**Kick-off: pneumatic three-claw pipe grabber**

Drain contractors lose camera heads, cutters, lids and lengths of rod in buried pipes, and digging them out stops the job. They want a hand-fed grabber with three claws, powered by compressed air. Their crews run these tools daily and repair them in their own workshops.

**Use**
- It enters pipes of 150 mm bore and larger with its claws open. It is pushed in by hand, watched through a separate camera, and reaches 10 m.
- It takes objects up to 115 mm across, and a 10 mm rod gripped end on.
- At 8 bar it lifts 68 kg with the claws hooked behind an edge. It also holds 20 kg by friction alone on a smooth wet object (coefficient 0.3), at any opening.
- The operator can turn the claws to any angle about the pipe's axis from outside the drain.
- Shutting off the air at the hand end opens the claws, so that a snagged tool can be freed.

**Conditions**
- Compressed air is the only supply: 8 bar rated, 10 bar at most, through a European 7.2 mm quick coupling.
- It works in sewage, sand and standing water.
- The controls take 100 N of hand force in any direction.
- One person carries it: 10 kg at most, complete.

**Upkeep**
- Worn claws are changed beside the drain with ordinary hand tools, without opening anything that holds air pressure.
- The claw end comes off its line by hand, without tools.
- Seals and bearings can be replaced in a workshop.

**Making**

We build 200 a year. We are a small turning and milling shop for drain tools. There will be no moulds or casting tools for this product, and one fitter builds each tool at a bench.

---

**1. What the object asks of each claw**

The 68 kg lift is 667 N, or 222 N per claw. The friction case is harder: 196 N / (3 × 0.3) = 218 N of squeeze per claw, at every opening. I check strength at 10 bar. The open tips must clear 115 mm inside and stay within 150 mm outside. I set them at 125 mm inside and 143 mm outside. At 148 mm only 1 mm would be left a side, and play in the slots and claw screws can use that up: 1 mm at each tip already makes 150 mm.

**2. Air closes, a spring opens**

A spring-closed claw would keep its load if the hose burst. It would also stay clamped to a snagged object when the air is off, which the brief forbids. So air closes the claws and a coil spring opens them. A burst hose then drops the load; whether that may happen is still open.

**3. Levers that slide over fixed pins**

Each claw sits on a slotted lever. The lever's inner end is pinned to the piston rod 8 mm from the axis, and its slot rides on a guide pin fixed at 30.5 mm. The rod pulls back 22 mm, and the lever tips by atan(22/22.5) = 44° while it slides inward.

With a plain pivot at the guide pin, the tip would swing on a 66 mm radius. It would need 50° and a 27 mm stroke to reach the same place, so the head would be longer.

Closing needs a pull, so the air must arrive ahead of the piston. A fixed 5 mm tube leads it into the hollow rod, which lets it out in front. Rod and tube take only 3.4% of the bore's area.

**4. A 70 mm bore**

- The net area is π/4 × (70² − 12² − 5²) = 3,716 mm², which gives 2.97 kN at 8 bar.
- The leverage is worst about a third of the way through the stroke. There the spring and trapped air take about 250 N, and the tip force is (2,973 − 250)/3 × 25/72 = about 315 N.
- A 60 mm bore would give about 220 N there. That only just makes the 218 N needed and leaves nothing for joint friction.
- The body is 84 mm across, well inside the pipe.

The spring gives 108 N open and 165 N shut. Its room is sealed against drain water. The trapped air rises to an estimated 2.1 bar and helps to open the claws. With the claws shut, spring and air together take about 960 N, yet the longer lever arm still leaves about 370 N at each tip.

**5. Hardened claws and levers**

At 10 bar, ignoring the spring, an open claw takes 3,716/3 × 22.5/57.9 = 481 N at its tip. The claw's weakest section is 7 × 5.7 mm, at its first tooth gullet. There 481 N × 22 mm gives about 280 MPa before notch effects. The lever sees about 290 MPa in the strip behind its slot. Annealed stainless would bend, so both are hardened 420.

The claw forks over the lever's tang and rests on the tang's end. Two M3 screws with lock nuts hold it. A worn claw comes off without touching the cylinder.

A 120° vee along each tip closes on an 8 mm rod. The tips' corners are bevelled so that all three can meet.

**6. Sand goes through, not in**

The rod's head is three forks with open flutes between them. The lever rooms in the rod guide run down to the wiper, so grit can be rinsed out through the faceplate slots. A wiper protects the rod seal.

**7. Turn the head, not the hose**

Twisting the whole hose would mean turning the part still coiled on the ground. Instead an 8 mm flexible shaft runs inside the hose, from a 70 mm knob to a hexagon socket in the head. I estimate 1 to 3 N m at the knob. 3 N m is 43 N at each side of the rim.

The swivel is also the quick release. Ten 4.5 mm balls sit in a groove of the head's nipple, under a spring-loaded sleeve. Lift plus air thrust is 667 + 201 = 868 N, or 123 N on each ball's 45° flank. Pulling the sleeve back 4.8 mm against 19 to 23 N frees the head.

**8. One hose to push, feed and haul**

A braided 16 × 24 mm hydraulic hose, rated for 3 kN end load, pushes the head, carries the air and takes the lift. A separate rope would tangle with it. The gap round the shaft is 151 mm², against 7 mm² in the air tube, so the shaft does not throttle the flow.

The loaded hose stretches by an estimated 50 mm. The shaft's rear end is therefore square and slides in a bronze bush, 4 mm in and 70 mm out. It carries torque and no pull.

**9. A hand unit that stays put under pressure**

The 62 × 44 × 34 mm block joins valve, hose, grip and knob. Air pushes the knob's spindle outward with 113 N, which an acetal washer takes. 100 N sideways at the knob's top puts 165 N on the upper bush and 65 N on the lower one. The bought quarter-turn valve vents the hose when shut. The load is hauled on the hose; the grip is for steering.

A non-return valve sits between air plug and hand valve. Without it, a failed or unplugged supply would open the claws and drop the load. With it they stay shut until the hand valve vents them. It opens at 0.1 bar, which costs about 1% of the pull. Unplugging leaves the tool under pressure, so a label on the hand block says to shut the hand valve before a claw or the head comes off.

**Making, at 200 a year**

- **Body:** 6061 aluminium, turned and hard anodised. **Rod guide:** 6061 aluminium, turned, with milled lever rooms.
- **Piston:** 7075 aluminium, turned.
- **Faceplate, air tube, spindle:** 303 stainless, turned. The faceplate is slotted and cross drilled, and the tube is ground.
- **Rod, nipple:** 420 stainless, turned, hardened and ground.
- **Levers:** 420 sheet, laser cut, milled and hardened. **Claws:** 420, milled and hardened.
- **Coupling, sleeve:** 16MnCr5, turned and case hardened.
- **Hand block:** milled 6061. **Grip:** turned 6061. **Hose tail:** turned free-cutting steel, nickel plated.
- **Bushes:** turned phosphor bronze. **Thrust washer:** turned acetal.
- **Drive tip, ferrules:** turned 304 stainless. **Springs:** coiled wire.
- **Bought:** hose, flexible shaft, hand valve, non-return valve, air plug, label, knob, seals, sealing washers, wiper, bumper, guide band, snap ring, pull dowels, balls, screws and nuts.
- **Shop:** no piece we make needs a mould or casting tool. Whether one fitter can build it at a bench needs a trial build.

**Assembly**

1. Build the coupling, then crimp it and the hose tail into the hose.
2. Feed in the greased shaft and swage on its drive tip.
3. Press the drive bush into the spindle and slide it over the shaft's square. Add the washer, the block with its fittings and label, and the knob.
4. Press the air tube into the nipple, then screw and lock the nipple into the body.
5. Drop in the spring. Screw in the guide, already fitted with seals, rod and piston.
6. Seal the spring room with the piston forward, so that it starts at outside pressure.
7. Fit the faceplate, levers, pins and claws, then hold the sleeve back and push the head into the coupling.

For service, the pins draw out by their tapped ends. With the faceplate off, the guide unscrews with a pin spanner and brings rod, piston and seals with it.

**Check against the brief**

- **150 mm bore, claws open:** met as drawn, and still to be tested in a pipe. The tips span 143 mm, which leaves 3.5 mm a side. Play takes about 1 mm of that in the claw screws and 0.3 mm in the slots. A tight bore must be entered with the claws shut.
- **10 m reach:** met only with the hand unit at the drain's mouth, as the hose is 10 m and the head adds less than 0.2 m. Pushing by hand that far is to be tested.
- **115 mm objects, 10 mm rod:** met, 125 mm and 8 mm.
- **68 kg hooked:** met by calculation. The worst place is nearly shut, where the load opens each claw with 222 N × 42 mm = 9 N m against 29 N m from the air. Crimps and the full lift are to be tested.
- **20 kg by friction:** 315 N × 3 × 0.3 = 284 N, or 29 kg, before joint friction. To be tested.
- **Any angle:** met in geometry. Shaft wind-up over 10 m is to be tested. The knob must be turned clockwise only, and nothing prevents the other way. The hand unit needs a one-way catch before release, which is not in the model yet.
- **Opens with air off:** to be tested with grit in the slots.
- **8 to 10 bar, 7.2 mm coupling:** met for single squeezes: even doubled for notches, the 290 MPa above makes 580 MPa, and hardened 420 yields at over 1,000 MPa. Fatigue at the gullets and slots must be worked out before release. The plug fits; leaks are to be tested.
- **Sewage and sand:** to be tested.
- **100 N on the controls:** met at the spindle bearings, under 6 MPa where phosphor bronze takes 20 MPa at hand speed. The grip and the valve's lever are to be tested.
- **10 kg:** estimated 9.2 kg (hose 3.5, shaft 3, the rest 2.7). To be weighed.
- **Claw change, head release:** met as drawn, with a 2.5 mm key and a 5.5 mm spanner for the claws, and 23 N by hand for the sleeve. The turn that the sleeve still needs is to be tested by hand with grit in it.
- **Workshop repair:** to be tested, as the pressed bushes must come out with an internal puller.

Weak spots that can drop a load: there is no non-return valve in the head, and the coupling sleeve has no second catch. The non-return valve at the hand unit keeps the claws shut if the supply fails or is unplugged; how long they hold is to be tested. A burst hose would still drop the load, though it is rated for 150 bar, 15 times the highest pressure. We must ask the buyer whether that may happen, as a plain non-return valve in the head would also keep a snagged claw shut. A sleeve that sand cannot open is missed: sand between sleeve and head can drag it back. Before release, the sleeve must need a turn by hand before it slides back, against the way the head is steered. Its angle has to be worked out, and so has the room for a pin and its track, as the sleeve's wall is only 1.5 mm thick behind the balls. Grit may stiffen that turn. The model does not have the turn yet.

Screw clearance lets a claw settle by about 1 mm at its tip, and the slots add 0.3 mm. The piston's 0.8 mm of overtravel takes up 0.8 × 80/44 = 1.5 mm there.

design.py (build123d, millimetres) builds the pieces and their assembly, and ends with product, the parts list, where each made piece names the folder of its shop programs. Its other words: bodies: what moves as one, the first standing still; joins: how the copies of a body hold; joints: a tree, each at 0 in the pose drawn; holds_by: the pair that keeps a setting, or hand, or load; flexible: thin and springy; stops: copies that meet at the end of a range; loops: pins that close a linkage; couples: gears, screws, belts and cables; springs: their two ends; cables: drawn only; order: each copy with the way it comes from, and how far; show: about six seconds of the product at work; stands: false if it is held, hung or bolted down; mounted: what a wall, door or bench holds; set: formed after fitting; comes_out: pulls right out; along: threaded on before the wire is fixed; yearly: how many are made in a year; spec: the ratings, loads, sizes and flows of such a product; drives: what moves each axis; tools: tool points with their payload. Part 1 of 2:

FILE: design.py
"""Pneumatic three-claw pipe head, swivel coupling, 10 m hose with steering shaft, and hand unit."""
from math import atan, cos, degrees, hypot, pi, radians, sin, tan

from build123d import *


# Air draws the piston back. Its rod pulls the inner ends of three slotted levers, which tip over fixed guide pins
# and close the claws; a spring opens them. The knob rolls the head through a flexible shaft inside the hose.

# ---- Head: z runs along its axis toward the claws, from the front of the faceplate
JAW_ANGLES = (120, 0, 240)
PLATE_D, PLATE_T, PLATE_EDGE = 80, 13, 2
BOSS_D, BOSS_H, BOSS_EDGE = 37, 6, 0.8
SLOT_W, SLOT_DEPTH = 6.2, 10.5
SLOT_THROUGH_R = 31  # the slots go right through up to here; the ring outside joins the sectors
PILOT_D, PILOT_H = 77, 3
PLATE_BACK = -PLATE_T - PILOT_H
BOLT_CIRCLE, BOLT_ASIDE = 56, 32  # each screw stands this many degrees from a slot, clear of the closing claw's nuts
BOLT_ANGLES = (BOLT_ASIDE, 120 - BOLT_ASIDE, 240 - BOLT_ASIDE, 240 + BOLT_ASIDE)
BOLT_D, BOLT_HOLE, BOLT_L = 6, 6.4, 25
BOLT_TAPPED, BOLT_DRILLED = 11, 13.5

# Linkage, with the claws open
ROD_PIN_R, GUIDE_PIN_R, PIN_Z = 8, 30.5, -5.5
STROKE, OVERTRAVEL = 22, 0.8  # the tips meet first; the piston can go on a little, to take up the play
PIN_SPAN = GUIDE_PIN_R - ROD_PIN_R
SWING = degrees(atan(STROKE / PIN_SPAN))
ACCESS_D, ACCESS_MOUTH, ACCESS_GUIDE_D = 5, 6, 4.2  # the small holes in the rim lead the rod pins in
ROD_PIN_D, ROD_PIN_L, ROD_PIN_PAST = 4, 12, 5.8  # it stops on the floor of its hole, this far past the middle of the fork
ROD_PIN_SLIP, ROD_PIN_SEAT, ROD_PIN_UNREAMED = 4.02, 3.98, 0.5  # it slips through the near lug and is pressed only into the far one
GUIDE_PIN_D, GUIDE_PIN_L, GUIDE_PIN_PAST = 5, 24, 11  # it stops on the end of its reamed seat, this far past the middle of the slot
GUIDE_PIN_SLIP, GUIDE_PIN_SEAT, GUIDE_PIN_PILOT = 5.02, 4.98, 4.8  # it slips through the near wall of the slot and is pressed into the far one
GUIDE_PIN_MOUTH_D, GUIDE_PIN_MOUTH_END = 6, 18  # the large holes in the rim lead the guide pins in
DOWEL_LEAD = 0.15  # the chamfer of a dowel, as a share of its diameter
GUIDE_PIN_REAMED = GUIDE_PIN_PAST - DOWEL_LEAD * GUIDE_PIN_D + (GUIDE_PIN_D - GUIDE_PIN_PILOT) / 2
GUIDE_PIN_DRILLED = GUIDE_PIN_REAMED + 0.5

# Lever and claw: x outward and y forward from the rod pin
LEVER_T, TANG_T, TANG_HALF = 5.6, 3.2, 3.5
TANG_ROOT_R = 1  # a bar that lies across the claws bends two tangs sideways; the fork covers this radius
EYE_R, EYE_HOLE, EYE_LEAD = 4.5, 4.06, 0.3
CAM_W, CAM_FROM, CAM_TO = 5.2, PIN_SPAN - 0.3, hypot(PIN_SPAN, STROKE + OVERTRAVEL) + 0.3
LEVER_FRONT = [(29, 8), (11.5, 10.5), (5, EYE_R)]
SEAT_AT, SEAT_ANGLE = (33, 13.5), -9  # the inner claw screw, and the line to the outer one
CLAW_SCREW_D, CLAW_SCREW_L, CLAW_SCREW_PITCH, CLAW_SCREW_HOLE = 3, 12, 10, 3.2  # ISO 273, fine
BACK_FOOT, BACK_ANGLE = 38, 60.5  # the straight back that lever and claw share
CLAW_T, TIP_W, FLARE_AT, FLARE_R = 7, 14, 42, 3
ROOT_R, FORK_W = 3.2, 3.3
FORK_TOP, FORK_LEAD = TANG_HALF, 0.6  # the fork's floor bears on the end of the tang, and its lead-in clears the tang's root
HOLLOW = [(34, 19), (44.5, 25.5)]
TEETH_CENTRE, TEETH_R, TEETH_FROM, TEETH_TO = (4.7, 51.4), 50, -19, 3
GULLETS, GULLET_D, GULLET_FIRST, GULLET_STEP = 5, 4, -16, 5.2
HOOK = [(54.7, 57.9), (59.5, 58.4), (55.5, 63.9), (56.5, 64.9), (63.6, 60.9)]  # open, the tips clear 125 inside and span 143, which leaves room for play in DN150
NOTCH_R, NOSE_R, BACK_R, BACK_BEND_Y = 1.6, 10, 50, 38.5
VEE_AT, VEE_ANGLE, VEE_OPEN = (56.5, 57.9), 78, 120  # the groove along the tip; the three shut on a rod of 8
NEST_GAP = 0.03  # the corners of each tip are bevelled where they meet the other two

# Piston rod
ROD_D, ROD_PLAY, ROD_BORE = 12, 0.03, 6
ROD_HEAD_D, ROD_HEAD_FRONT, ROD_HEAD_BACK, ROD_NECK_R = 25.7, -1, -13, 1.2
FORK_ARM_W, FLUTE_R = 14, 3  # the head is three forks; water and sand pass between them
ROD_SLOT_W, ROD_SLOT_FLOOR = LEVER_T + 0.2, PIN_Z - EYE_R - 0.3
ROD_THREAD, ROD_PITCH, ROD_THREAD_L, ROD_NOSE_D = 10, 1, 9, 8.4
ROD_PORT_D = 3
HEAD_ROOM_D = ROD_HEAD_D + 0.3  # its wall backs the tips of the forks against side loads

# Rod guide with wiper, seal and bush
# It is screwed in with anti-seize paste and a pin spanner, to 40 N m; steering tightens it. Unscrewed, it brings out the whole works.
GUIDE_THREAD, FINE_PITCH, GUIDE_THREAD_L, GUIDE_SHOULDER, GUIDE_STEP_D = 76, 1.5, 10, -28, 73.8
GUIDE_RIM_BACK, GUIDE_BOSS_D = -35, 38
GUIDE_RING, GUIDE_GROOVE = (66, 2), (66.9, GUIDE_SHOULDER - 2.8, 2.65)
SPANNER_ANGLES, SPANNER_HOLE, SPANNER_DEPTH = (150, 330), 5, 7
LEVER_ROOM_W, LEVER_ROOM_R, LEVER_ROOM_FLOOR = 8, 26, -29
FLUSH_R = 12.5  # up to here the lever rooms go down to the wiper, so that the well drains and is rinsed through the slots
WIPER_D, WIPER_H, LAND_D = 18, 3, 12.4
BUSH_D, BUSH_L, BUSH_FLANGE_D, BUSH_FLANGE_T, BUSH_GRIP = 16, 5, 20, 1, 0.04
BUSH_BORE = ROD_D + 0.03  # pressing it in closes it to 12 H7
ROD_RING, ROD_GLAND_L = (11.8, 2.4), 3.2
BUMPER_D, BUMPER_T = 34, 3
WIPER_TOP = ROD_HEAD_BACK - STROKE - 2.5
ROD_GLAND_TOP = WIPER_TOP - WIPER_H - 1
GUIDE_BACK = ROD_GLAND_TOP - ROD_GLAND_L - BUSH_L

# Piston and return spring; the piston's middle is a cup that goes over the guide's boss
BORE = 70  # H8
PISTON_RING, PISTON_GROOVE_D, PISTON_GROOVE_W = (64, 3), 64.7, 4  # it seals both ways
BAND_T, BAND_W = 1.5, 4
PISTON_D, PISTON_L, CROWN_T, SKIRT_BORE = BORE - 0.3, 13, 3, 60
CUP_BORE, CUP_D, CUP_T = GUIDE_BOSS_D + 1, 44, 4
HUB_D, HUB_FLATS, HUB_L = 16, 13, 15.3
PISTON_FRONT, CUP_FLOOR = GUIDE_RIM_BACK - 1, GUIDE_BACK - BUMPER_T
PISTON_BACK, CUP_BACK, HUB_END = PISTON_FRONT - PISTON_L, CUP_FLOOR - CUP_T, CUP_FLOOR - HUB_L
PISTON_GROOVE_TOP, BAND_TOP = PISTON_FRONT - 1.8, PISTON_FRONT - 7.5
ROD_END, ROD_PORT_Z = CUP_FLOOR - ROD_THREAD_L - 3, CUP_FLOOR + 1.9
SPRING_OD, SPRING_WIRE, SPRING_COILS, SPRING_FREE, SPRING_SEAT_D, SPRING_FLOOR = 53, 3, 2.5, 85, 55, -82.5
SPRING_L = PISTON_FRONT - CROWN_T - SPRING_FLOOR
# The room behind the piston is sealed, so the head takes in no drain water. Its air is squeezed to 2.1 bar and helps to open the claws.
ROOM_D, ROOM_CONE_TOP, HUB_ROOM_D, ROOM_FLOOR = 66, -78, 37, -91

# The air tube stands in the nipple and slides in the hollow rod, which lets the air out ahead of the piston
TUBE_D, TUBE_BORE, TUBE_L, TUBE_SEAT_L, TUBE_SEAT_D = 5, 3, 38, 8, 4.97
TUBE_RING, TUBE_GLAND_D, TUBE_GLAND_L = (5, 1.5), 7.5, 2
TUBE_BACK = ROOM_FLOOR - TUBE_SEAT_L
ROD_BORE_END = TUBE_BACK + TUBE_L + STROKE + 2

# Body
BODY_D, BODY_FRONT, BODY_BACK, TAIL_D, SHOULDER_R = 84, -PLATE_T - 0.1, -99, 35, 8
CONE_START = BODY_BACK + (BODY_D - TAIL_D) / 2
BORE_FLOOR = PISTON_BACK - STROKE - OVERTRAVEL  # it stops the piston when no claws are fitted
SPOT_D, BLEED_Z, LOCK_Z = 6, -87, -94.5  # the two holes in the cone
BLEED_THREAD, BLEED_PITCH, BLEED_SEAT_R, BLEED_L = 3, 0.5, 25, 5  # a screw seals the spring room; it goes in with the claws open
LOCK_THREAD, LOCK_PITCH, LOCK_SEAT_R, LOCK_L = 4, 0.7, 20, 10  # a screw locks the nipple

# Ball-lock swivel
NIPPLE_THREAD, NIPPLE_PITCH = 16, 1  # six turns are all that the tail has room for; they strip at 30 kN
NIPPLE_D, NIPPLE_STEP, NOSE_D, NIPPLE_BACK = 21, -110, 16, -121
HEX, HEX_L, HEX_PILOT_D, HEX_MOUTH_D, AIR_WAY_D = 8, 12, 8.2, 10.5, 3.5
BALLS, BALL_D, BALL_Z, BALL_HOLE, BALL_DRILL_TIP_R = 10, 4.5, -105, 4.6, 9
TRACK_D, NECK_D, COUPLING_FRONT, NECK_END = 27, 28, -99.8, -130
BALL_R = (TRACK_D - BALL_D) / 2
RACE_D, RACE_FLOOR_W, RACE_CORNER_R = 17.8, 1.8, 1  # greased; the balls bear on its 45 degree flanks, 0.7 below the rim
SNAP_TOP, SNAP_T, SNAP_GROOVE_D, SNAP_D = -100.9, 1, 26, 30
NOSE_RING, NOSE_GROOVE_D, NOSE_GROOVE_TOP, NOSE_GROOVE_W = (16, 2), 19.3, -114.5, 2.65
SLEEVE_D, SLEEVE_PLAIN_D, SLEEVE_FRONT, SLEEVE_BACK, SLEEVE_TRAVEL = 36, 34.6, -99.5, -122, 4.8
SLEEVE_MOUTH_D, SLEEVE_ROOM_D, SLEEVE_LAND_D, LAND_BACK = 30.6, 33, TRACK_D + 0.15, -106
KNURLS = [(-107.5, -114.5), (-117, -120.5)]
LATCH_OD, LATCH_WIRE, LATCH_COILS, LATCH_FREE, LATCH_SEAT = 31.5, 1.5, 2, 38, -120.8  # 19 to 23 N; squeezed solid, it grows to 32.4
TIP_COLLAR_D, TIP_COLLAR_T, TIP_D, TIP_NOSE_D, TIP_L, TIP_PORT_D, TIP_PORT_AT = 15.5, 2, 10, 6, 43, 3, 18
TIP_FRONT = NIPPLE_BACK + HEX_L - 1
TIP_THRUST = NIPPLE_BACK - TIP_COLLAR_T - 1
SHAFT_D, SHAFT_GRIP = 8, 18

# Hose ends: z from the lip end of the ferrule
FERRULE_TOP, FERRULE_D, FERRULE_L, FERRULE_BORE, FERRULE_LIP = -132.5, 27.4, 22.5, 23.4, 1.5
CRIMP_RIBS, RIB_W, RIB_H = 8, 1, 0.3
LIP_GROOVE_D, HOSE_STOP_D, HOSE_STOP, BARB_D, BARB_L, TAIL_BORE = 17, 18.5, 3.5, 16.8, 24, 13
BARB_GROOVE_D, BARB_GROOVE_W, BARB_GROOVES = 15.6, 2.5, (5.5, 10.5, 15.5)
TOOTH_BORE, TOOTH_W = 21.6, 1.5  # a tooth of the ferrule bites down to the wire braid, and presses the core into each groove of the tail
# The hose pushes the head and carries the pull. Its polyamide core, 16 x 20, makes it stiff (5 N m2) and lines it for the greased shaft
HOSE_D, HOSE_BORE, HOSE_G_PER_MM = 24, 16, 0.35

# ---- Hand unit: z runs up the knob's axis from the top of the block, and the valve points to -x
BLOCK_L, BLOCK_W, BLOCK_END_W, BLOCK_SIDE_L, BLOCK_CORNER_R, BLOCK_EDGE = 62, 44, 30, 36, 2, 0.5
BLOCK_H = 34
SEAL_FLOOR, CHAMBER_TOP = -BUSH_L - ROD_GLAND_L, -11
TAIL_THREAD, TAIL_THREAD_L, TAIL_RELIEF_D, TAIL_TAPPED = 24, 14, 21.4, 17
TAIL_RING, TAIL_GLAND_D, TAIL_GLAND_L = (21, 2.5), 25.4, 3.2
TAIL_FLANGE_D, TAIL_FLATS, TAIL_FLANGE_L, TAIL_BARREL_D, TAIL_BARREL_L = 30, 27, 10, 24, 42
TAIL_ROOM_D, TAIL_ROOM_DRILL, TAIL_ROOM_FLOOR = 18.5, 18, -82
G14_D, G14_PITCH, G14_CORE = 13.157, 1.337, 11.8  # G1/4
PORT_Z, PORT_TAPPED, PORT_DRILLED, FEED_D, FEED_Z = -10, 11, 13.5, 4, -13.5
GRIP_D, GRIP_Z = 22, -13
GRIP_L, GRIP_EDGE = 95, 4
STUD_D, STUD_PITCH, STUD_L, STUD_TAPPED, STUD_DRILLED = 10, 1.25, 12, 14, 16  # a flat floor leaves 3 and more to the air chamber
THRUST_D, THRUST_T = 20, 1.5
SPINDLE_TOP, SPINDLE_FOOT, SPINDLE_FOOT_D, SPINDLE_FLAT, SPINDLE_FLAT_L = 20, -76, 16, 4.5, 7
SPINDLE_COLLAR = CHAMBER_TOP - THRUST_T
# The shaft's rear end is formed square and slides in the hollow spindle, so it carries torque and no pull.
# The rated load stretches the hose by 50, and 15 K of warmth by 15
SQUARE, SQUARE_L, SQUARE_STUB_L, SLIDE_IN, SLIDE_OUT = 6.5, 84, 12, 4, 70
SPINDLE_BORE, SPINDLE_BORE_END = 9, 6.5
# The bush that drives the square is also the spindle's lower bearing; the air passes its four flats
DRIVER_D, DRIVER_L, DRIVER_FLANGE_D, DRIVER_FLANGE_T, DRIVER_SQUARE, DRIVER_PILOT_D, DRIVER_MOUTH_D = 13, 11, TAIL_ROOM_D - 0.15, 3, 6.65, 6.8, 9.6
DRIVER_END, DRIVER_SEAT_L = SPINDLE_FOOT - DRIVER_FLANGE_T, DRIVER_L + 3
SQUARE_ROOT = DRIVER_END + (DRIVER_MOUTH_D - SHAFT_D) / 2 - SLIDE_IN
KNOB_D, KNOB_H, KNOB_HUB_D, KNOB_HUB_H = 70, 46, 22, 24
KNOB_LOBES, KNOB_LOBE_R, KNOB_CREASE_R, KNOB_DOME_R, KNOB_EDGE_R = 6, 23, 3, 110, 11
KNOB_Z, KNOB_SCREW_Z, KNOB_SCREW_D, KNOB_SCREW_L = BUSH_FLANGE_T + 0.1, 11, 5, 8
VALVE_FLATS, VALVE_L, VALVE_STEM_AT, VALVE_BORE, VALVE_BALL_D, VALVE_STEM_D, PORT_L = 19, 40, 23, 6, 11, 5, 9
WASHER_T = 1.5
CHECK_L = 25  # the non-return valve between hand valve and air plug
LABEL = (30, 0.5, 24)

HEAD_DROOP = 29
HOSE_ARCH = [(480, 35), (240, 39), (180, 39), (3000, 6)]  # radius and angle of each bend
HOSE_DROP, HOSE_BEND_R, HOSE_LEAD_OUT, HOSE_END_L, HOSE_RISE = 42, 180, 95, 28, 90
COIL_R, COIL_PITCH, COIL_FULL_TURNS = 250, 24.5, 5  # 10 m of hose in all


def half(*corners):
    """Half section of a turned piece, from corners (diameter, z); a third number is a chamfer, or a radius if negative."""
    with BuildSketch() as face:
        Polygon(*[(d / 2, z) for d, z, *_ in corners], align=None)
        for d, z, size in (corner for corner in corners if len(corner) == 3):
            (chamfer if size > 0 else fillet)(face.vertices().sort_by_distance((d / 2, z))[0], abs(size))
    return Plane.XZ * face.sketch


def band(d0, d1, top, length):
    """Half section of a ring, groove or bore."""
    return half((d0, top), (d1, top), (d1, top - length), (d0, top - length))


def point(d):
    """Length of a 118 degree drill point."""
    return d / 2 / tan(radians(59))


def drilled(d, top, depth):
    """Half section of a blind hole that goes down from top."""
    return half((0, top), (d, top), (d, top - depth), (0, top - depth - point(d)))


def bore(*corners):
    """A stepped hole or a round body as a solid, to be placed across a piece."""
    with BuildPart() as solid:
        revolve(half(*corners), Axis.Z)
    return solid.part


def tapped(d, pitch, tap_depth, drill_depth, flat=False):
    """A blind tapped hole that goes down from z = 0."""
    core = d - pitch
    return bore((0, 0), (d, 0), (d, -tap_depth), (core, -tap_depth), (core, -drill_depth), (0, -drill_depth - (0 if flat else point(core))))


def seat(x, y):
    """A point of lever or claw, measured along and across the line of the claw screws."""
    at = Vector(*SEAT_AT) + Vector(x, y).rotate(Axis.Z, SEAT_ANGLE)
    return at.X, at.Y


def back(y):
    """The point of the straight back at y."""
    return BACK_FOOT + (y + EYE_R) / tan(radians(BACK_ANGLE)), y


def back_at_seat(across):
    """The point of the straight back that lies this far ahead of the claw screws."""
    (x, y), slope = seat(0, across), tan(radians(SEAT_ANGLE))
    run = (back(y)[0] - x) / (1 - slope / tan(radians(BACK_ANGLE)))
    return x + run, y + run * slope


def polar(centre, radius, angle):
    return centre[0] + radius * cos(radians(angle)), centre[1] + radius * sin(radians(angle))


def nearest(builder, at):
    return builder.vertices().sort_by_distance(at)[0]


SEAT = Location((*SEAT_AT, 0), (0, 0, SEAT_ANGLE))
CLAW_SCREWS = [seat(0, 0), seat(CLAW_SCREW_PITCH, 0)]
GULLET_CENTRES = [polar(TEETH_CENTRE, TEETH_R - 0.3, GULLET_FIRST + k * GULLET_STEP) for k in range(GULLETS)]
JAWS = [Rot(0, 0, angle) * Pos(ROD_PIN_R, 0, PIN_Z) * Rot(90, 0, 0) for angle in JAW_ANGLES]
BOLTS = [polar((0, 0), BOLT_CIRCLE / 2, angle) for angle in BOLT_ANGLES]
SPANNER_HOLES = [polar((0, 0), BOLT_CIRCLE / 2, angle) for angle in SPANNER_ANGLES]
SHUT_AXIS = Rot(0, 0, -SWING) * Pos(NEST_GAP - ROD_PIN_R, 0)  # its y is the head's axis, seen from a shut claw
OUTWARD = Rot(0, 90, 0)  # turns a screw or a hole so that it comes from +x


def hose_tail(top):
    """Corners of a barbed tail, whose ferrule begins at top."""
    return [(LIP_GROOVE_D, top), (LIP_GROOVE_D, top - 2), (HOSE_STOP_D, top - 2), (HOSE_STOP_D, top - HOSE_STOP), (BARB_D, top - HOSE_STOP),
            (BARB_D, top - BARB_L + 2), (BARB_GROOVE_D - 0.6, top - BARB_L), (TAIL_BORE, top - BARB_L, 0.4)]


def tail_grooves(top):
    return [(BARB_GROOVE_D, top - at, BARB_GROOVE_W) for at in BARB_GROOVES]


# ---- Sections of the turned pieces; grooves are (root diameter, top, width)
FACEPLATE = [(0, BOSS_H), (BOSS_D, BOSS_H, BOSS_EDGE), (BOSS_D, 0), (PLATE_D, 0, PLATE_EDGE), (PLATE_D, -PLATE_T, 0.3), (PILOT_D - 0.06, -PLATE_T),
             (PILOT_D - 0.06, PLATE_BACK, 0.6), (HEAD_ROOM_D, PLATE_BACK, 0.6), (HEAD_ROOM_D, 0), (0, 0)]
BODY = [(PILOT_D, BODY_FRONT, 0.6), (BODY_D, BODY_FRONT, 0.5), (BODY_D, CONE_START, -SHOULDER_R), (TAIL_D, BODY_BACK), (NIPPLE_THREAD, BODY_BACK),
        (NIPPLE_THREAD, ROOM_FLOOR), (HUB_ROOM_D, ROOM_FLOOR), (HUB_ROOM_D, SPRING_FLOOR, 0.5), (SPRING_SEAT_D, SPRING_FLOOR), (SPRING_SEAT_D, SPRING_FLOOR + 1, 0.4),
        (ROOM_D - 2 * (ROOM_CONE_TOP - SPRING_FLOOR - 1), SPRING_FLOOR + 1), (ROOM_D, ROOM_CONE_TOP), (ROOM_D, BORE_FLOOR, 0.3), (BORE, BORE_FLOOR), (BORE, GUIDE_SHOULDER - 2.5),
        (BORE + 1.6, GUIDE_SHOULDER), (GUIDE_THREAD, GUIDE_SHOULDER), (GUIDE_THREAD, PLATE_BACK - 0.5), (PILOT_D, PLATE_BACK - 0.5)]
BODY_RELIEF = (GUIDE_THREAD + 0.4, GUIDE_SHOULDER + 3.15, 3.15)
GUIDE = [(HEAD_ROOM_D, PLATE_BACK, 0.6), (GUIDE_THREAD, PLATE_BACK, 1.2), (GUIDE_THREAD, PLATE_BACK - GUIDE_THREAD_L, 1.2), (GUIDE_STEP_D, PLATE_BACK - GUIDE_THREAD_L),
         (GUIDE_STEP_D, GUIDE_SHOULDER, 0.3), (BORE - 0.05, GUIDE_SHOULDER), (BORE - 0.05, GUIDE_RIM_BACK, 0.5), (GUIDE_BOSS_D, GUIDE_RIM_BACK), (GUIDE_BOSS_D, GUIDE_BACK, 0.8),
         (BUSH_D, GUIDE_BACK, 0.6), (BUSH_D, ROD_GLAND_TOP), (LAND_D, ROD_GLAND_TOP), (LAND_D, WIPER_TOP - WIPER_H), (WIPER_D, WIPER_TOP - WIPER_H), (WIPER_D, WIPER_TOP, 0.4),
         (HEAD_ROOM_D, WIPER_TOP)]
BUSH = [(BUSH_BORE, BUSH_FLANGE_T, 0.5), (BUSH_FLANGE_D, BUSH_FLANGE_T), (BUSH_FLANGE_D, 0), (BUSH_D + BUSH_GRIP, 0), (BUSH_D + BUSH_GRIP, -BUSH_L, 0.4), (BUSH_BORE, -BUSH_L, 0.3)]
TUBE_GLAND = [(TUBE_D + 0.3, HUB_END), (TUBE_D + 0.3, ROD_END - TUBE_GLAND_L), (TUBE_GLAND_D, ROD_END - TUBE_GLAND_L), (TUBE_GLAND_D, ROD_END - 0.1, 0.3), (ROD_THREAD - ROD_PITCH, ROD_END - 0.1)]
PISTON = [(ROD_THREAD, CUP_FLOOR), (CUP_BORE, CUP_FLOOR), (CUP_BORE, PISTON_FRONT), (PISTON_D, PISTON_FRONT, 0.4), (PISTON_D, PISTON_BACK, 0.6), (CUP_D, PISTON_BACK), (CUP_D, CUP_BACK, 1),
          (HUB_D, CUP_BACK, -0.8), (HUB_D, HUB_END, 0.5), *TUBE_GLAND, (ROD_THREAD - ROD_PITCH, ROD_END + 1.5), (ROD_THREAD, ROD_END + 1.5)]
PISTON_GROOVES = [(PISTON_GROOVE_D, PISTON_GROOVE_TOP, PISTON_GROOVE_W), (BORE - 2 * BAND_T - 0.06, BAND_TOP, BAND_W)]
ROD = [(0, ROD_HEAD_FRONT), (ROD_HEAD_D, ROD_HEAD_FRONT, 0.5), (ROD_HEAD_D, ROD_HEAD_BACK, 0.4), (ROD_D - ROD_PLAY, ROD_HEAD_BACK, -ROD_NECK_R), (ROD_D - ROD_PLAY, CUP_FLOOR, 0.3),
       (ROD_THREAD, CUP_FLOOR), (ROD_THREAD, CUP_FLOOR - ROD_THREAD_L + 0.8), (ROD_NOSE_D, CUP_FLOOR - ROD_THREAD_L), (ROD_NOSE_D, ROD_END), (0, ROD_END)]
ROD_RELIEF = (ROD_THREAD - 1.4, CUP_FLOOR, 1.6)
TUBE = [(TUBE_BORE, 0), (TUBE_D, 0, 0.4), (TUBE_D, TUBE_L - 1.2), (TUBE_D - 0.9, TUBE_L), (TUBE_BORE, TUBE_L)]
JOURNAL_D = NIPPLE_D - 0.1
RACE_W = RACE_FLOOR_W + JOURNAL_D - RACE_D
RACE = [(JOURNAL_D, BALL_Z + RACE_W / 2), (RACE_D, BALL_Z + RACE_FLOOR_W / 2, -RACE_CORNER_R), (RACE_D, BALL_Z - RACE_FLOOR_W / 2, -RACE_CORNER_R), (JOURNAL_D, BALL_Z - RACE_W / 2)]
NIPPLE = [(TUBE_SEAT_D, ROOM_FLOOR), (NIPPLE_THREAD, ROOM_FLOOR, 0.7), (NIPPLE_THREAD, BODY_BACK), (JOURNAL_D, BODY_BACK, 0.3), *RACE, (JOURNAL_D, NIPPLE_STEP, 1.2),
          (NOSE_D - 0.06, NIPPLE_STEP, -0.6), (NOSE_D - 0.06, NIPPLE_BACK + 2), (NOSE_D - 1.6, NIPPLE_BACK), (HEX_PILOT_D, NIPPLE_BACK, (HEX_MOUTH_D - HEX_PILOT_D) / 2),
          (HEX_PILOT_D, NIPPLE_BACK + HEX_L + 3), (AIR_WAY_D, NIPPLE_BACK + HEX_L + 3 + point(HEX_PILOT_D - AIR_WAY_D)), (AIR_WAY_D, TUBE_BACK), (TUBE_SEAT_D, TUBE_BACK)]
NIPPLE_RELIEF = (NIPPLE_THREAD - 1.5, BODY_BACK + 1.6, 1.6)
COUPLING = [(NIPPLE_D, COUPLING_FRONT, 0.5), (TRACK_D, COUPLING_FRONT, 0.3), (TRACK_D, LAND_BACK - SLEEVE_TRAVEL), (NECK_D, LAND_BACK - SLEEVE_TRAVEL), (NECK_D, LATCH_SEAT),
            (SLEEVE_ROOM_D - 0.4, LATCH_SEAT), (SLEEVE_ROOM_D - 0.4, SLEEVE_BACK, 0.3), (NECK_D, SLEEVE_BACK), (NECK_D, NECK_END, 0.8), (HOSE_D, NECK_END), (HOSE_D, FERRULE_TOP),
            *hose_tail(FERRULE_TOP), (TAIL_BORE, TIP_THRUST, 0.3), (NOSE_D, TIP_THRUST), (NOSE_D, NIPPLE_STEP - 0.5, 0.8), (NIPPLE_D, NIPPLE_STEP - 0.5)]
SNAP_GROOVE = (SNAP_GROOVE_D, SNAP_TOP, SNAP_T + 0.1)
NOSE_GROOVE = (NOSE_GROOVE_D, NOSE_GROOVE_TOP, NOSE_GROOVE_W)
SLEEVE = [(SLEEVE_MOUTH_D, SLEEVE_FRONT, 0.3), (SLEEVE_PLAIN_D, SLEEVE_FRONT, 0.4), (SLEEVE_PLAIN_D, KNURLS[0][0] + 2), (SLEEVE_D, KNURLS[0][0]), (SLEEVE_D, KNURLS[1][1]),
          (SLEEVE_PLAIN_D, SLEEVE_BACK), (SLEEVE_ROOM_D, SLEEVE_BACK), (SLEEVE_ROOM_D, LAND_BACK, -0.5), (SLEEVE_LAND_D, LAND_BACK, 0.15), (SLEEVE_LAND_D, SNAP_TOP - SNAP_T, 0.7),
          (SLEEVE_MOUTH_D, SNAP_TOP - SNAP_T)]
SLEEVE_FLUTE = (SLEEVE_D - 1, (KNURLS[0][1] + KNURLS[1][0]) / 2, 4)  # root diameter, middle, diameter of its round
FERRULE = [(LIP_GROOVE_D, 0), (FERRULE_D, 0, 0.5), (FERRULE_D, -FERRULE_L), (FERRULE_BORE, -FERRULE_L, 0.4), (FERRULE_BORE, -FERRULE_LIP), (LIP_GROOVE_D, -FERRULE_LIP)]
TOOTH_TOPS = [-at - (BARB_GROOVE_W - TOOTH_W) / 2 for at in BARB_GROOVES]
TIP_HEX_L = HEX_L - 0.5
DRIVE_TIP = [(0, 0), (TIP_D, 0, (TIP_D - TIP_NOSE_D) / 2), (TIP_D, -TIP_HEX_L), (TIP_COLLAR_D, -TIP_HEX_L), (TIP_COLLAR_D, -TIP_HEX_L - TIP_COLLAR_T, 0.3),
             (TIP_D, -TIP_HEX_L - TIP_COLLAR_T), (TIP_D, -TIP_L, 0.4), (0, -TIP_L)]
TAIL_FERRULE_TOP = -BLOCK_H - TAIL_FLANGE_L - TAIL_BARREL_L
TAIL = [(TAIL_ROOM_D, TAIL_THREAD_L - BLOCK_H, 0.6), (TAIL_THREAD, TAIL_THREAD_L - BLOCK_H, 1.1), (TAIL_THREAD, -BLOCK_H), (TAIL_FLANGE_D, -BLOCK_H, 0.4),
        (TAIL_FLANGE_D, -BLOCK_H - TAIL_FLANGE_L, 0.8), (TAIL_BARREL_D, -BLOCK_H - TAIL_FLANGE_L, -2), (TAIL_BARREL_D, TAIL_FERRULE_TOP, 0.4), *hose_tail(TAIL_FERRULE_TOP),
        (TAIL_BORE, TAIL_ROOM_FLOOR - point(TAIL_ROOM_DRILL - TAIL_BORE)), (TAIL_ROOM_DRILL, TAIL_ROOM_FLOOR), (TAIL_ROOM_D, TAIL_ROOM_FLOOR)]
TAIL_RELIEF = (TAIL_RELIEF_D, TAIL_GLAND_L - BLOCK_H, TAIL_GLAND_L)
SPINDLE = [(0, SPINDLE_TOP), (ROD_D - 2, SPINDLE_TOP), (ROD_D - ROD_PLAY, SPINDLE_TOP - 2), (ROD_D - ROD_PLAY, SPINDLE_COLLAR), (SPINDLE_FOOT_D, SPINDLE_COLLAR, 0.3),
           (SPINDLE_FOOT_D, SPINDLE_FOOT, 0.3), (DRIVER_D, SPINDLE_FOOT, 0.5), (DRIVER_D, SPINDLE_FOOT + DRIVER_SEAT_L), (SPINDLE_BORE, SPINDLE_FOOT + DRIVER_SEAT_L),
           (SPINDLE_BORE, SPINDLE_BORE_END), (0, SPINDLE_BORE_END + point(SPINDLE_BORE))]
DRIVER = [(DRIVER_PILOT_D, DRIVER_L), (DRIVER_D + BUSH_GRIP, DRIVER_L, 0.5), (DRIVER_D + BUSH_GRIP, 0), (DRIVER_FLANGE_D, 0), (DRIVER_FLANGE_D, -DRIVER_FLANGE_T, 0.4),
          (DRIVER_PILOT_D, -DRIVER_FLANGE_T, (DRIVER_MOUTH_D - DRIVER_PILOT_D) / 2)]
THRUST_WASHER = [(ROD_D + 0.3, 0), (THRUST_D, 0), (THRUST_D, THRUST_T), (ROD_D + 0.3, THRUST_T)]
GRIP = [(0, STUD_L), (STUD_D, STUD_L, 1), (STUD_D, 0), (GRIP_D, 0, 0.5), (GRIP_D, -GRIP_L, -GRIP_EDGE), (0, -GRIP_L)]
GRIP_RELIEF = (STUD_D - 2, 2, 2)


def cut_grooves(grooves, inside=False):
    for d, top, width in grooves:
        revolve(band(0, d, top, width) if inside else band(d, d + 12, top, width), Axis.Z, mode=Mode.SUBTRACT)


# ---- Head
def make_faceplate():
    rim = PLATE_D / 2
    pin_hole = bore((0, rim), (GUIDE_PIN_MOUTH_D, rim), (GUIDE_PIN_MOUTH_D, GUIDE_PIN_MOUTH_END), (GUIDE_PIN_SLIP, GUIDE_PIN_MOUTH_END - point(GUIDE_PIN_MOUTH_D - GUIDE_PIN_SLIP)),
                    (GUIDE_PIN_SLIP, 0), (GUIDE_PIN_SEAT, 0), (GUIDE_PIN_SEAT, -GUIDE_PIN_REAMED), (GUIDE_PIN_PILOT, -GUIDE_PIN_REAMED),
                    (GUIDE_PIN_PILOT, -GUIDE_PIN_DRILLED), (0, -GUIDE_PIN_DRILLED - point(GUIDE_PIN_PILOT)))
    mouth_end = rim - ACCESS_MOUTH
    access_hole = bore((0, rim), (ACCESS_D, rim), (ACCESS_D, mouth_end), (ACCESS_GUIDE_D, mouth_end - point(ACCESS_D - ACCESS_GUIDE_D)), (ACCESS_GUIDE_D, 0), (0, 0))
    with BuildPart() as plate:
        revolve(half(*FACEPLATE), Axis.Z)
        with BuildSketch(Plane.XY.offset(-SLOT_DEPTH)):
            with PolarLocations(PLATE_D / 2, len(JAW_ANGLES)):
                SlotCenterToCenter(PLATE_D, SLOT_W)
        extrude(amount=SLOT_DEPTH + BOSS_H, mode=Mode.SUBTRACT)
        with BuildSketch(Plane.XY.offset(-SLOT_DEPTH)):
            with PolarLocations(SLOT_THROUGH_R / 2, len(JAW_ANGLES)):
                SlotCenterToCenter(SLOT_THROUGH_R, SLOT_W)
        extrude(amount=PLATE_BACK, mode=Mode.SUBTRACT)
        with Locations(*BOLTS):
            Hole(BOLT_HOLE / 2)
        for jaw in JAWS:
            add(jaw * Pos(PIN_SPAN, 0) * pin_hole, mode=Mode.SUBTRACT)
            add(jaw * access_hole, mode=Mode.SUBTRACT)
    return plate.part


def make_body():
    cone_holes = [Pos(0, 0, z) * OUTWARD * bore((0, BODY_D), (SPOT_D, BODY_D), (SPOT_D, seat_r), (d, seat_r), (d, 0), (0, 0))
                  for z, d, seat_r in ((BLEED_Z, BLEED_THREAD, BLEED_SEAT_R), (LOCK_Z, LOCK_THREAD, LOCK_SEAT_R))]
    with BuildPart() as body:
        revolve(half(*BODY), Axis.Z)
        cut_grooves([BODY_RELIEF], inside=True)
        add(cone_holes, mode=Mode.SUBTRACT)
    return body.part


def make_rod_guide():
    screw_hole = tapped(BOLT_D, 1, BOLT_TAPPED, BOLT_DRILLED)
    spanner_hole = bore((0, 0), (SPANNER_HOLE, 0), (SPANNER_HOLE, -SPANNER_DEPTH), (0, -SPANNER_DEPTH - point(SPANNER_HOLE)))
    with BuildPart() as guide:
        revolve(half(*GUIDE), Axis.Z)
        cut_grooves([GUIDE_GROOVE])
        for reach, floor in ((LEVER_ROOM_R, LEVER_ROOM_FLOOR), (FLUSH_R, WIPER_TOP)):
            with BuildSketch(Plane.XY.offset(PLATE_BACK)):
                with PolarLocations(reach / 2, len(JAW_ANGLES)):
                    SlotCenterToCenter(reach, LEVER_ROOM_W)
            extrude(amount=floor - PLATE_BACK, mode=Mode.SUBTRACT)
        with Locations(*[(x, y, PLATE_BACK) for x, y in BOLTS]):
            add(screw_hole, mode=Mode.SUBTRACT)
        with Locations(*[(x, y, PLATE_BACK) for x, y in SPANNER_HOLES]):
            add(spanner_hole, mode=Mode.SUBTRACT)
    return guide.part


def make_turned(corners):
    with BuildPart() as piece:
        revolve(half(*corners), Axis.Z)
    return piece.part


def make_bush():
    return make_turned(BUSH)


def make_air_tube():
    return make_turned(TUBE)


def make_piston():
    with BuildPart() as piston:
        revolve(half(*PISTON), Axis.Z)
        cut_grooves(PISTON_GROOVES)
        revolve(band(CUP_D, SKIRT_BORE, PISTON_FRONT - CROWN_T, PISTON_L), Axis.Z, mode=Mode.SUBTRACT)
        with BuildSketch(Plane.XY.offset(CUP_BACK - 2)):
            with GridLocations(0, HUB_FLATS + HUB_D, 1, 2):
                Rectangle(HUB_D, HUB_D)
        extrude(amount=-HUB_L, mode=Mode.SUBTRACT)
    return piston.part


def fork_outline():
    with BuildSketch() as forks:
        with PolarLocations(ROD_HEAD_D / 2, len(JAW_ANGLES)):
            Rectangle(ROD_HEAD_D, FORK_ARM_W)
        fillet(forks.vertices().sort_by_distance((0, 0))[:len(JAW_ANGLES)], FLUTE_R)
    return forks.sketch


def make_piston_rod():
    air_way = bore((0, ROD_END), (ROD_BORE, ROD_END), (ROD_BORE, ROD_BORE_END), (0, ROD_BORE_END + point(ROD_BORE)))
    side, reamed_to = FORK_ARM_W / 2, ROD_PIN_UNREAMED - ROD_PIN_PAST
    pin_hole = bore((0, side + 1), (ROD_PIN_SLIP + 2 * EYE_LEAD + 2, side + 1), (ROD_PIN_SLIP, side - EYE_LEAD), (ROD_PIN_SLIP, 0), (ROD_PIN_SEAT, 0),
                    (ROD_PIN_SEAT, reamed_to), (ROD_PIN_D - 0.2, reamed_to), (ROD_PIN_D - 0.2, -ROD_PIN_PAST), (0, -ROD_PIN_PAST))
    with BuildPart() as rod:
        revolve(half(*ROD), Axis.Z)
        extrude(fork_outline(), ROD_END, dir=(0, 0, 1), mode=Mode.INTERSECT)
        cut_grooves([ROD_RELIEF])
        add(air_way, mode=Mode.SUBTRACT)
        with Locations(Pos(0, 0, ROD_PORT_Z) * OUTWARD):
            Hole(ROD_PORT_D / 2)
        with BuildSketch(Plane.XY.offset(ROD_SLOT_FLOOR)):
            with PolarLocations(ROD_HEAD_D / 2, len(JAW_ANGLES)):
                SlotCenterToCenter(ROD_HEAD_D, ROD_SLOT_W)
        extrude(amount=-ROD_SLOT_FLOOR, mode=Mode.SUBTRACT)
        with Locations(*JAWS):
            add(pin_hole, mode=Mode.SUBTRACT)
    return rod.part


def make_coil(outer, wire, length):
    with BuildPart() as coil:
        revolve(band(outer - 2 * wire, outer, length, length), Axis.Z)
    return coil.part


def make_return_spring():
    return make_coil(SPRING_OD, SPRING_WIRE, SPRING_L)


def lever_outline():
    heel, tang_outer, tang_inner = back(-EYE_R), back_at_seat(TANG_HALF), seat(-3.1, TANG_HALF)
    with BuildSketch() as outline:
        with BuildLine():
            Polyline((0, -EYE_R), heel, tang_outer, tang_inner, *LEVER_FRONT, (0, EYE_R))
            ThreePointArc((0, EYE_R), (-EYE_R, 0), (0, -EYE_R))
        make_face()
        for corner, radius in ((heel, 3), (tang_outer, 0.8), (tang_inner, 3.1), *((at, 1.5) for at in LEVER_FRONT)):
            fillet(nearest(outline, corner), radius)
    return outline.sketch


def make_lever():
    with BuildPart() as lever:
        extrude(lever_outline(), LEVER_T / 2, dir=(0, 0, 1), both=True)
        with BuildSketch(Plane(SEAT * Plane.YZ.location)):
            with Locations(*[(5 - TANG_HALF, side * (TANG_T + LEVER_T) / 2) for side in (1, -1)]):
                RectangleRounded(10, LEVER_T, TANG_ROOT_R)
        extrude(amount=20, both=True, mode=Mode.SUBTRACT)
        with BuildSketch():
            with Locations(((CAM_FROM + CAM_TO) / 2, 0)):
                SlotCenterToCenter(CAM_TO - CAM_FROM, CAM_W)
        extrude(amount=LEVER_T, both=True, mode=Mode.SUBTRACT)
        with Locations((0, 0, LEVER_T / 2)):
            CounterSinkHole(EYE_HOLE / 2, EYE_HOLE / 2 + EYE_LEAD, counter_sink_angle=90)
        with Locations(*CLAW_SCREWS):
            Hole(CLAW_SCREW_HOLE / 2)
    return lever.part


def claw_outline():
    first, middle, last = (polar(TEETH_CENTRE, TEETH_R, angle) for angle in (TEETH_FROM, 0, TEETH_TO))
    root, bend = seat(-5.3, -ROOT_R), back(BACK_BEND_Y)
    with BuildSketch() as outline:
        with BuildLine():
            Polyline(last, *HOOK, bend, back_at_seat(-ROOT_R), root, HOLLOW[0])
            ThreePointArc(*HOLLOW, first)
            ThreePointArc(first, middle, last)
        make_face()
        for corner, radius in ((root, ROOT_R), (HOOK[1], NOTCH_R), (HOOK[-1], NOSE_R), (bend, BACK_R)):
            fillet(nearest(outline, corner), radius)
    return outline.sketch


def make_claw():
    vee_depth = TIP_W / tan(radians(VEE_OPEN / 2))
    cheek = [(FORK_TOP, FORK_W / 2), (FORK_LEAD - ROOT_R, FORK_W / 2), (-ROOT_R - 1, FORK_W / 2 + FORK_LEAD + 1)]
    with BuildPart() as claw:
        extrude(claw_outline(), TIP_W / 2, dir=(0, 0, 1), both=True)
        with BuildSketch(Plane(SEAT * Plane.YZ.location)):
            with Locations(*[(FLARE_AT - 40, side * (CLAW_T / 2 + 5)) for side in (1, -1)]):
                RectangleRounded(80, 10, FLARE_R)
        extrude(amount=40, both=True, mode=Mode.SUBTRACT)
        with BuildSketch(Plane(Location((*VEE_AT, 0), (0, 0, VEE_ANGLE)) * Plane.YZ.location)):
            Polygon((0, 0), (vee_depth, -TIP_W), (vee_depth, TIP_W), align=None)
        extrude(amount=16, both=True, mode=Mode.SUBTRACT)
        with BuildSketch(Plane(SHUT_AXIS * Plane.XZ.location)):
            Polygon((0, 0), polar((0, 0), 120, -60), polar((0, 0), 120, 60), align=None)
        extrude(amount=120, both=True, mode=Mode.INTERSECT)
        with BuildSketch(Plane(SEAT * Plane.YZ.location)):
            Polygon(*cheek, *[(y, -z) for y, z in reversed(cheek)], align=None)
        extrude(amount=20, both=True, mode=Mode.SUBTRACT)
        with Locations(*GULLET_CENTRES):
            Hole(GULLET_D / 2)
        with Locations(*CLAW_SCREWS):
            Hole(CLAW_SCREW_HOLE / 2)
    return claw.part


# ---- Swivel coupling and hose ends
def make_nipple():
    with BuildPart() as nipple:
        revolve(half(*NIPPLE), Axis.Z)
        cut_grooves([NIPPLE_RELIEF])
        with BuildSketch(Plane.XY.offset(NIPPLE_BACK)):
            RegularPolygon((HEX + 0.05) / 2, 6, major_radius=False)
        extrude(amount=HEX_L, mode=Mode.SUBTRACT)
    return nipple.part

def make_coupling():
    # the drill stops short, and its point leaves a lip that keeps the ball from falling inward
    ball_hole = bore((0, TRACK_D), (BALL_HOLE, TRACK_D), (BALL_HOLE, BALL_DRILL_TIP_R + point(BALL_HOLE)), (0, BALL_DRILL_TIP_R))
    with BuildPart() as coupling:
        revolve(half(*COUPLING), Axis.Z)
        cut_grooves([SNAP_GROOVE, *tail_grooves(FERRULE_TOP)])
        cut_grooves([NOSE_GROOVE], inside=True)
        with Locations((0, 0, BALL_Z)), PolarLocations(0, BALLS):
            add(OUTWARD * ball_hole, mode=Mode.SUBTRACT)
    return coupling.part


def make_sleeve():
    root, middle, round_d = SLEEVE_FLUTE
    with BuildPart() as sleeve:
        revolve(half(*SLEEVE), Axis.Z)
        with Locations((0, 0, middle)):
            Torus((root + round_d) / 2, round_d / 2, mode=Mode.SUBTRACT)
    return sleeve.part


def make_sleeve_spring():
    return make_coil(LATCH_OD, LATCH_WIRE, LAND_BACK - LATCH_SEAT)


def make_ferrule():
    """As crimped: the eight dies leave a rib at each of their gaps."""
    with BuildPart() as ferrule:
        revolve(half(*FERRULE), Axis.Z)
        for top in TOOTH_TOPS:
            revolve(band(TOOTH_BORE, FERRULE_BORE, top, TOOTH_W), Axis.Z)
        with BuildSketch(Plane.XY.offset(-FERRULE_L)):
            with PolarLocations(FERRULE_D / 2 + RIB_H - RIB_W, CRIMP_RIBS):
                Circle(RIB_W)
        extrude(amount=FERRULE_L - 0.8)
    return ferrule.part


def make_drive_tip():
    socket = bore((0, -TIP_L), (SHAFT_D, -TIP_L), (SHAFT_D, SHAFT_GRIP - TIP_L), (0, SHAFT_GRIP - TIP_L + point(SHAFT_D)))
    with BuildPart() as tip:
        revolve(half(*DRIVE_TIP), Axis.Z)
        with BuildSketch():
            Circle(TIP_D)
            RegularPolygon((HEX - 0.1) / 2, 6, major_radius=False, mode=Mode.SUBTRACT)
        extrude(amount=-TIP_HEX_L, mode=Mode.SUBTRACT)
        revolve(drilled(AIR_WAY_D, 0, TIP_PORT_AT + 2), Axis.Z, mode=Mode.SUBTRACT)
        with Locations(Pos(0, 0, -TIP_PORT_AT) * OUTWARD):
            Hole(TIP_PORT_D / 2)
        add(socket, mode=Mode.SUBTRACT)
    return tip.part


def make_hose_tail():
    with BuildPart() as tail:
        revolve(half(*TAIL), Axis.Z)
        cut_grooves([TAIL_RELIEF, *tail_grooves(TAIL_FERRULE_TOP)])
        with BuildSketch(Plane.XY.offset(-BLOCK_H)):
            with GridLocations(0, TAIL_FLATS + TAIL_FLANGE_D, 1, 2):
                Rectangle(TAIL_FLANGE_D, TAIL_FLANGE_D)
        extrude(amount=-TAIL_FLANGE_L - 1, mode=Mode.SUBTRACT)
    return tail.part


# ---- Hand unit
def block_outline():
    side = [(BLOCK_L / 2, BLOCK_END_W / 2), (BLOCK_SIDE_L / 2, BLOCK_W / 2), (-BLOCK_SIDE_L / 2, BLOCK_W / 2), (-BLOCK_L / 2, BLOCK_END_W / 2)]
    with BuildSketch() as outline:
        Polygon(*side, *[(-x, -y) for x, y in side], align=None)
        fillet(outline.vertices(), BLOCK_CORNER_R)
    return outline.sketch


def make_hand_block():
    core = TAIL_THREAD - FINE_PITCH
    spindle_bore = half((0, 0), (BUSH_D + 1, 0), (BUSH_D, -0.5), (BUSH_D, SEAL_FLOOR), (LAND_D, SEAL_FLOOR), (LAND_D, CHAMBER_TOP), (core, CHAMBER_TOP),
                        (core, TAIL_TAPPED - BLOCK_H), (TAIL_THREAD, TAIL_TAPPED - BLOCK_H), (TAIL_THREAD, TAIL_GLAND_L - BLOCK_H), (TAIL_GLAND_D, TAIL_GLAND_L - BLOCK_H),
                        (TAIL_GLAND_D, 0.4 - BLOCK_H), (TAIL_GLAND_D + 0.8, -BLOCK_H), (0, -BLOCK_H))
    port = bore((0, 0), (G14_D, 0), (G14_D, -PORT_TAPPED), (G14_CORE, -PORT_TAPPED), (G14_CORE, -PORT_DRILLED), (0, -PORT_DRILLED))
    feed = bore((0, 0), (FEED_D, 0), (FEED_D, BLOCK_L / 2 - PORT_DRILLED), (0, BLOCK_L / 2 - PORT_DRILLED))
    stud_hole = tapped(STUD_D, STUD_PITCH, STUD_TAPPED, STUD_DRILLED, flat=True)
    with BuildPart() as block:
        extrude(block_outline(), BLOCK_H, dir=(0, 0, -1))
        chamfer(block.edges().group_by(Axis.Z)[0] + block.edges().group_by(Axis.Z)[-1], BLOCK_EDGE)
        revolve(spindle_bore, Axis.Z, mode=Mode.SUBTRACT)
        add(Pos(-BLOCK_L / 2, 0, PORT_Z) * Rot(0, -90, 0) * port, mode=Mode.SUBTRACT)
        add(Pos(0, 0, FEED_Z) * Rot(0, -90, 0) * feed, mode=Mode.SUBTRACT)
        add(Pos(BLOCK_L / 2, 0, GRIP_Z) * OUTWARD * stud_hole, mode=Mode.SUBTRACT)
    return block.part


def make_grip():
    with BuildPart() as grip:
        revolve(half(*GRIP), Axis.Z)
        cut_grooves([GRIP_RELIEF])
    return grip.part


def make_spindle():
    with BuildPart() as spindle:
        revolve(half(*SPINDLE), Axis.Z)
        with Locations((SPINDLE_FLAT, 0, KNOB_Z + KNOB_SCREW_Z)):
            Box(ROD_D, ROD_D, SPINDLE_FLAT_L, align=(Align.MIN, Align.CENTER, Align.CENTER), mode=Mode.SUBTRACT)
    return spindle.part


def make_drive_bush():
    with BuildPart() as bush:
        revolve(half(*DRIVER), Axis.Z)
        Box(SPINDLE_FOOT_D, SPINDLE_FOOT_D, 2 * DRIVER_L + 2, mode=Mode.INTERSECT)
        Box(DRIVER_SQUARE, DRIVER_SQUARE, 2 * DRIVER_L + 2, mode=Mode.SUBTRACT)
    return bush.part


def make_thrust_washer():
    return make_turned(THRUST_WASHER)


# ---- Bought parts
def make_cap_screw(d, length, head_d, key):
    with BuildPart() as screw:
        revolve(half((0, d), (head_d, d, 0.1 * d), (head_d, 0), (d, 0), (d, -length, 0.12 * d), (0, -length)), Axis.Z)
        with BuildSketch(Plane.XY.offset(d)):
            RegularPolygon(key / 2, 6, major_radius=False)
        extrude(amount=-0.55 * d, mode=Mode.SUBTRACT)
    return screw.part


def make_set_screw(d, length):
    with BuildPart() as screw:
        revolve(half((0, 0), (d, 0), (d, -length, 0.55), (0, -length)), Axis.Z)
        with BuildSketch():
            RegularPolygon(d / 4, 6, major_radius=False)
        extrude(amount=-0.39 * length, mode=Mode.SUBTRACT)
    return screw.part


def make_lock_nut():
    with BuildPart() as nut:
        with BuildSketch():
            RegularPolygon(2.75, 6, major_radius=False)
        extrude(amount=4)
        revolve(half((3, 0), (6.4, 0, 0.4), (6.4, 2.4, 0.4), (5.2, 2.4), (5.2, 4, -0.6), (3, 4)), Axis.Z, mode=Mode.INTERSECT)
    return nut.part


def make_pull_dowel(d, length, thread_d):
    """The tapped hole in its outer end takes a puller."""
    return make_turned([(0, 0), (d, 0, DOWEL_LEAD * d), (d, length, 0.3), (thread_d, length), (thread_d, length - 2 * thread_d), (0, length - 2.3 * thread_d)])


def make_shaft_end():
    with BuildPart() as end:
        revolve(half((0, SQUARE_L), (SHAFT_D, SQUARE_L, 1.2), (SHAFT_D, -SQUARE_STUB_L), (0, -SQUARE_STUB_L)), Axis.Z)
        with BuildSketch():
            Circle(SHAFT_D)
            Rectangle(SQUARE, SQUARE, mode=Mode.SUBTRACT)
        extrude(amount=SQUARE_L, mode=Mode.SUBTRACT)
    return end.part


def make_o_ring(inner, cord):
    with BuildPart() as ring:
        Torus((inner + cord) / 2, cord / 2)
    return ring.part


def make_ball():
    with BuildPart() as ball:
        Sphere(BALL_D / 2)
    return ball.part


def make_ring(inner, outer, height):
    return make_turned([(inner, 0), (outer, 0), (outer, -height), (inner, -height)])


def make_split_ring(inner, outer, height, gap):
    with BuildPart() as ring:
        revolve(band(inner, outer, 0, height), Axis.Z)
        Box(outer, gap, 2 * height, align=(Align.MIN, Align.CENTER, Align.CENTER), mode=Mode.SUBTRACT)
    return ring.part


def make_wiper():
    return make_turned([(ROD_D - 0.3, 0), (ROD_D + 1, 0), (ROD_D + 3, -0.8), (WIPER_D + 0.1, -0.8), (WIPER_D + 0.1, -WIPER_H, 0.3), (ROD_D + 1, -WIPER_H), (ROD_D + 1, -1.5)])


def make_bumper():
    """Its grooves let the air reach the whole piston while that rests on it."""
    with BuildPart() as bumper:
        revolve(band(BUSH_FLANGE_D - 0.3, BUMPER_D, 0, BUMPER_T), Axis.Z)
        with Locations((0, 0, -BUMPER_T)), PolarLocations(BUMPER_D / 4, 4):
            Box(BUMPER_D / 2 + 1, 5, 2 * (BUMPER_T - BUSH_FLANGE_T), mode=Mode.SUBTRACT)
    return bumper.part


def make_bleed_screw():
    head_d, head_h = 5.7, 1.65
    with BuildPart() as screw:
        revolve(half((0, head_h), (head_d, head_h, -1.3), (head_d, 0), (BLEED_THREAD, 0), (BLEED_THREAD, -BLEED_L, 0.3), (0, -BLEED_L)), Axis.Z)
        with BuildSketch(Plane.XY.offset(head_h)):
            RegularPolygon(1, 6, major_radius=False)
        extrude(amount=-1.1, mode=Mode.SUBTRACT)
    return screw.part


def make_knob():
    rim = KNOB_D / 2
    with BuildPart() as knob:
        with BuildSketch(Plane.XY.offset(KNOB_HUB_H)) as lobes:
            with PolarLocations(rim - KNOB_LOBE_R, KNOB_LOBES):
                Circle(KNOB_LOBE_R)
            fillet(lobes.vertices().sort_by_distance((0, 0))[:KNOB_LOBES], KNOB_CREASE_R)
        extrude(amount=KNOB_H - KNOB_HUB_H + 1, taper=3)
        with Locations((0, 0, KNOB_H - KNOB_DOME_R)):
            Sphere(KNOB_DOME_R, mode=Mode.INTERSECT)
        fillet(knob.faces().sort_by(Axis.Z)[-1].edges(), KNOB_EDGE_R)
        revolve(half((KNOB_HUB_D + 2, KNOB_HUB_H), (KNOB_D - 14, KNOB_HUB_H), (KNOB_D - 16, KNOB_H - 10, -3), (KNOB_HUB_D + 3, KNOB_H - 7, -3)), Axis.Z, mode=Mode.SUBTRACT)
        revolve(half((0, KNOB_HUB_H), (KNOB_HUB_D, KNOB_HUB_H), (KNOB_HUB_D, 0, 0.5), (0, 0)), Axis.Z)
        revolve(band(0, ROD_D, SPINDLE_TOP + 2, SPINDLE_TOP + 2), Axis.Z, mode=Mode.SUBTRACT)
        with Locations(Pos(KNOB_HUB_D / 2, 0, KNOB_SCREW_Z) * OUTWARD):
            Hole(KNOB_SCREW_D / 2, KNOB_HUB_D / 2)
    return knob.part


def make_valve_body():
    """Along z from its shoulder; G1/4 outside toward the block and inside toward the plug. The stem stands out to +x."""
    with BuildPart() as valve:
        with BuildSketch():
            RegularPolygon(VALVE_FLATS / 2, 6, major_radius=False, rotation=30)
        extrude(amount=VALVE_L)
        revolve(half((0, 0), (22.2, 0, 1.9), (22.2, VALVE_L, 1.9), (0, VALVE_L)), Axis.Z, mode=Mode.INTERSECT)
        revolve(half((0, 0), (G14_D, 0), (G14_D, -PORT_L + 1, 0.8), (0, -PORT_L + 1)), Axis.Z)
        revolve(band(0, G14_D, VALVE_L, PORT_L), Axis.Z, mode=Mode.SUBTRACT)
        Hole(VALVE_BORE / 2)
        with Locations((0, 0, VALVE_STEM_AT - WASHER_T)):
            Sphere(VALVE_BALL_D / 2 + 0.02, mode=Mode.SUBTRACT)
            with Locations(Pos(VALVE_FLATS / 2, 0, 0) * OUTWARD):
                Hole(VALVE_STEM_D / 2 + 0.02, VALVE_FLATS / 2)
    return valve.part


def make_valve_lever():
    """Ball, stem and lever, about z through the middle of the ball."""
    foot = VALVE_FLATS / 2 + 0.2
    with BuildPart() as lever:
        with BuildSketch(Plane.XZ) as blade:
            Polygon((6, foot), (6, foot + 11.5), (-23, foot + 16.5), (-23, foot + 3), (-11, foot + 3), (-11, foot), align=None)
            fillet(blade.vertices().sort_by(Axis.Y)[-2:], 1.2)
        extrude(amount=2.2, both=True)
        revolve(half((0, foot + 10), (4, foot + 10), (11, foot), (VALVE_STEM_D, foot), (VALVE_STEM_D, 0), (0, 0)), Axis.Z)
        Sphere(VALVE_BALL_D / 2)
        with Locations(OUTWARD):
            Cylinder(VALVE_BORE / 2, VALVE_BALL_D + 1, mode=Mode.SUBTRACT)
    return lever.part


def make_check_valve():
    """Non-return valve, G1/4 outside toward the hand valve and inside toward the plug; drawn open, without its poppet."""
    with BuildPart() as check:
        with BuildSketch():
            RegularPolygon(VALVE_FLATS / 2, 6, major_radius=False)
        extrude(amount=CHECK_L)
        revolve(half((0, 0), (22.2, 0, 1.9), (22.2, CHECK_L, 1.9), (0, CHECK_L)), Axis.Z, mode=Mode.INTERSECT)
        revolve(half((0, 0), (G14_D, 0), (G14_D, -PORT_L, 0.8), (0, -PORT_L)), Axis.Z)
        revolve(band(0, G14_D, CHECK_L, PORT_L), Axis.Z, mode=Mode.SUBTRACT)
        Hole(VALVE_BORE / 2)
    return check.part
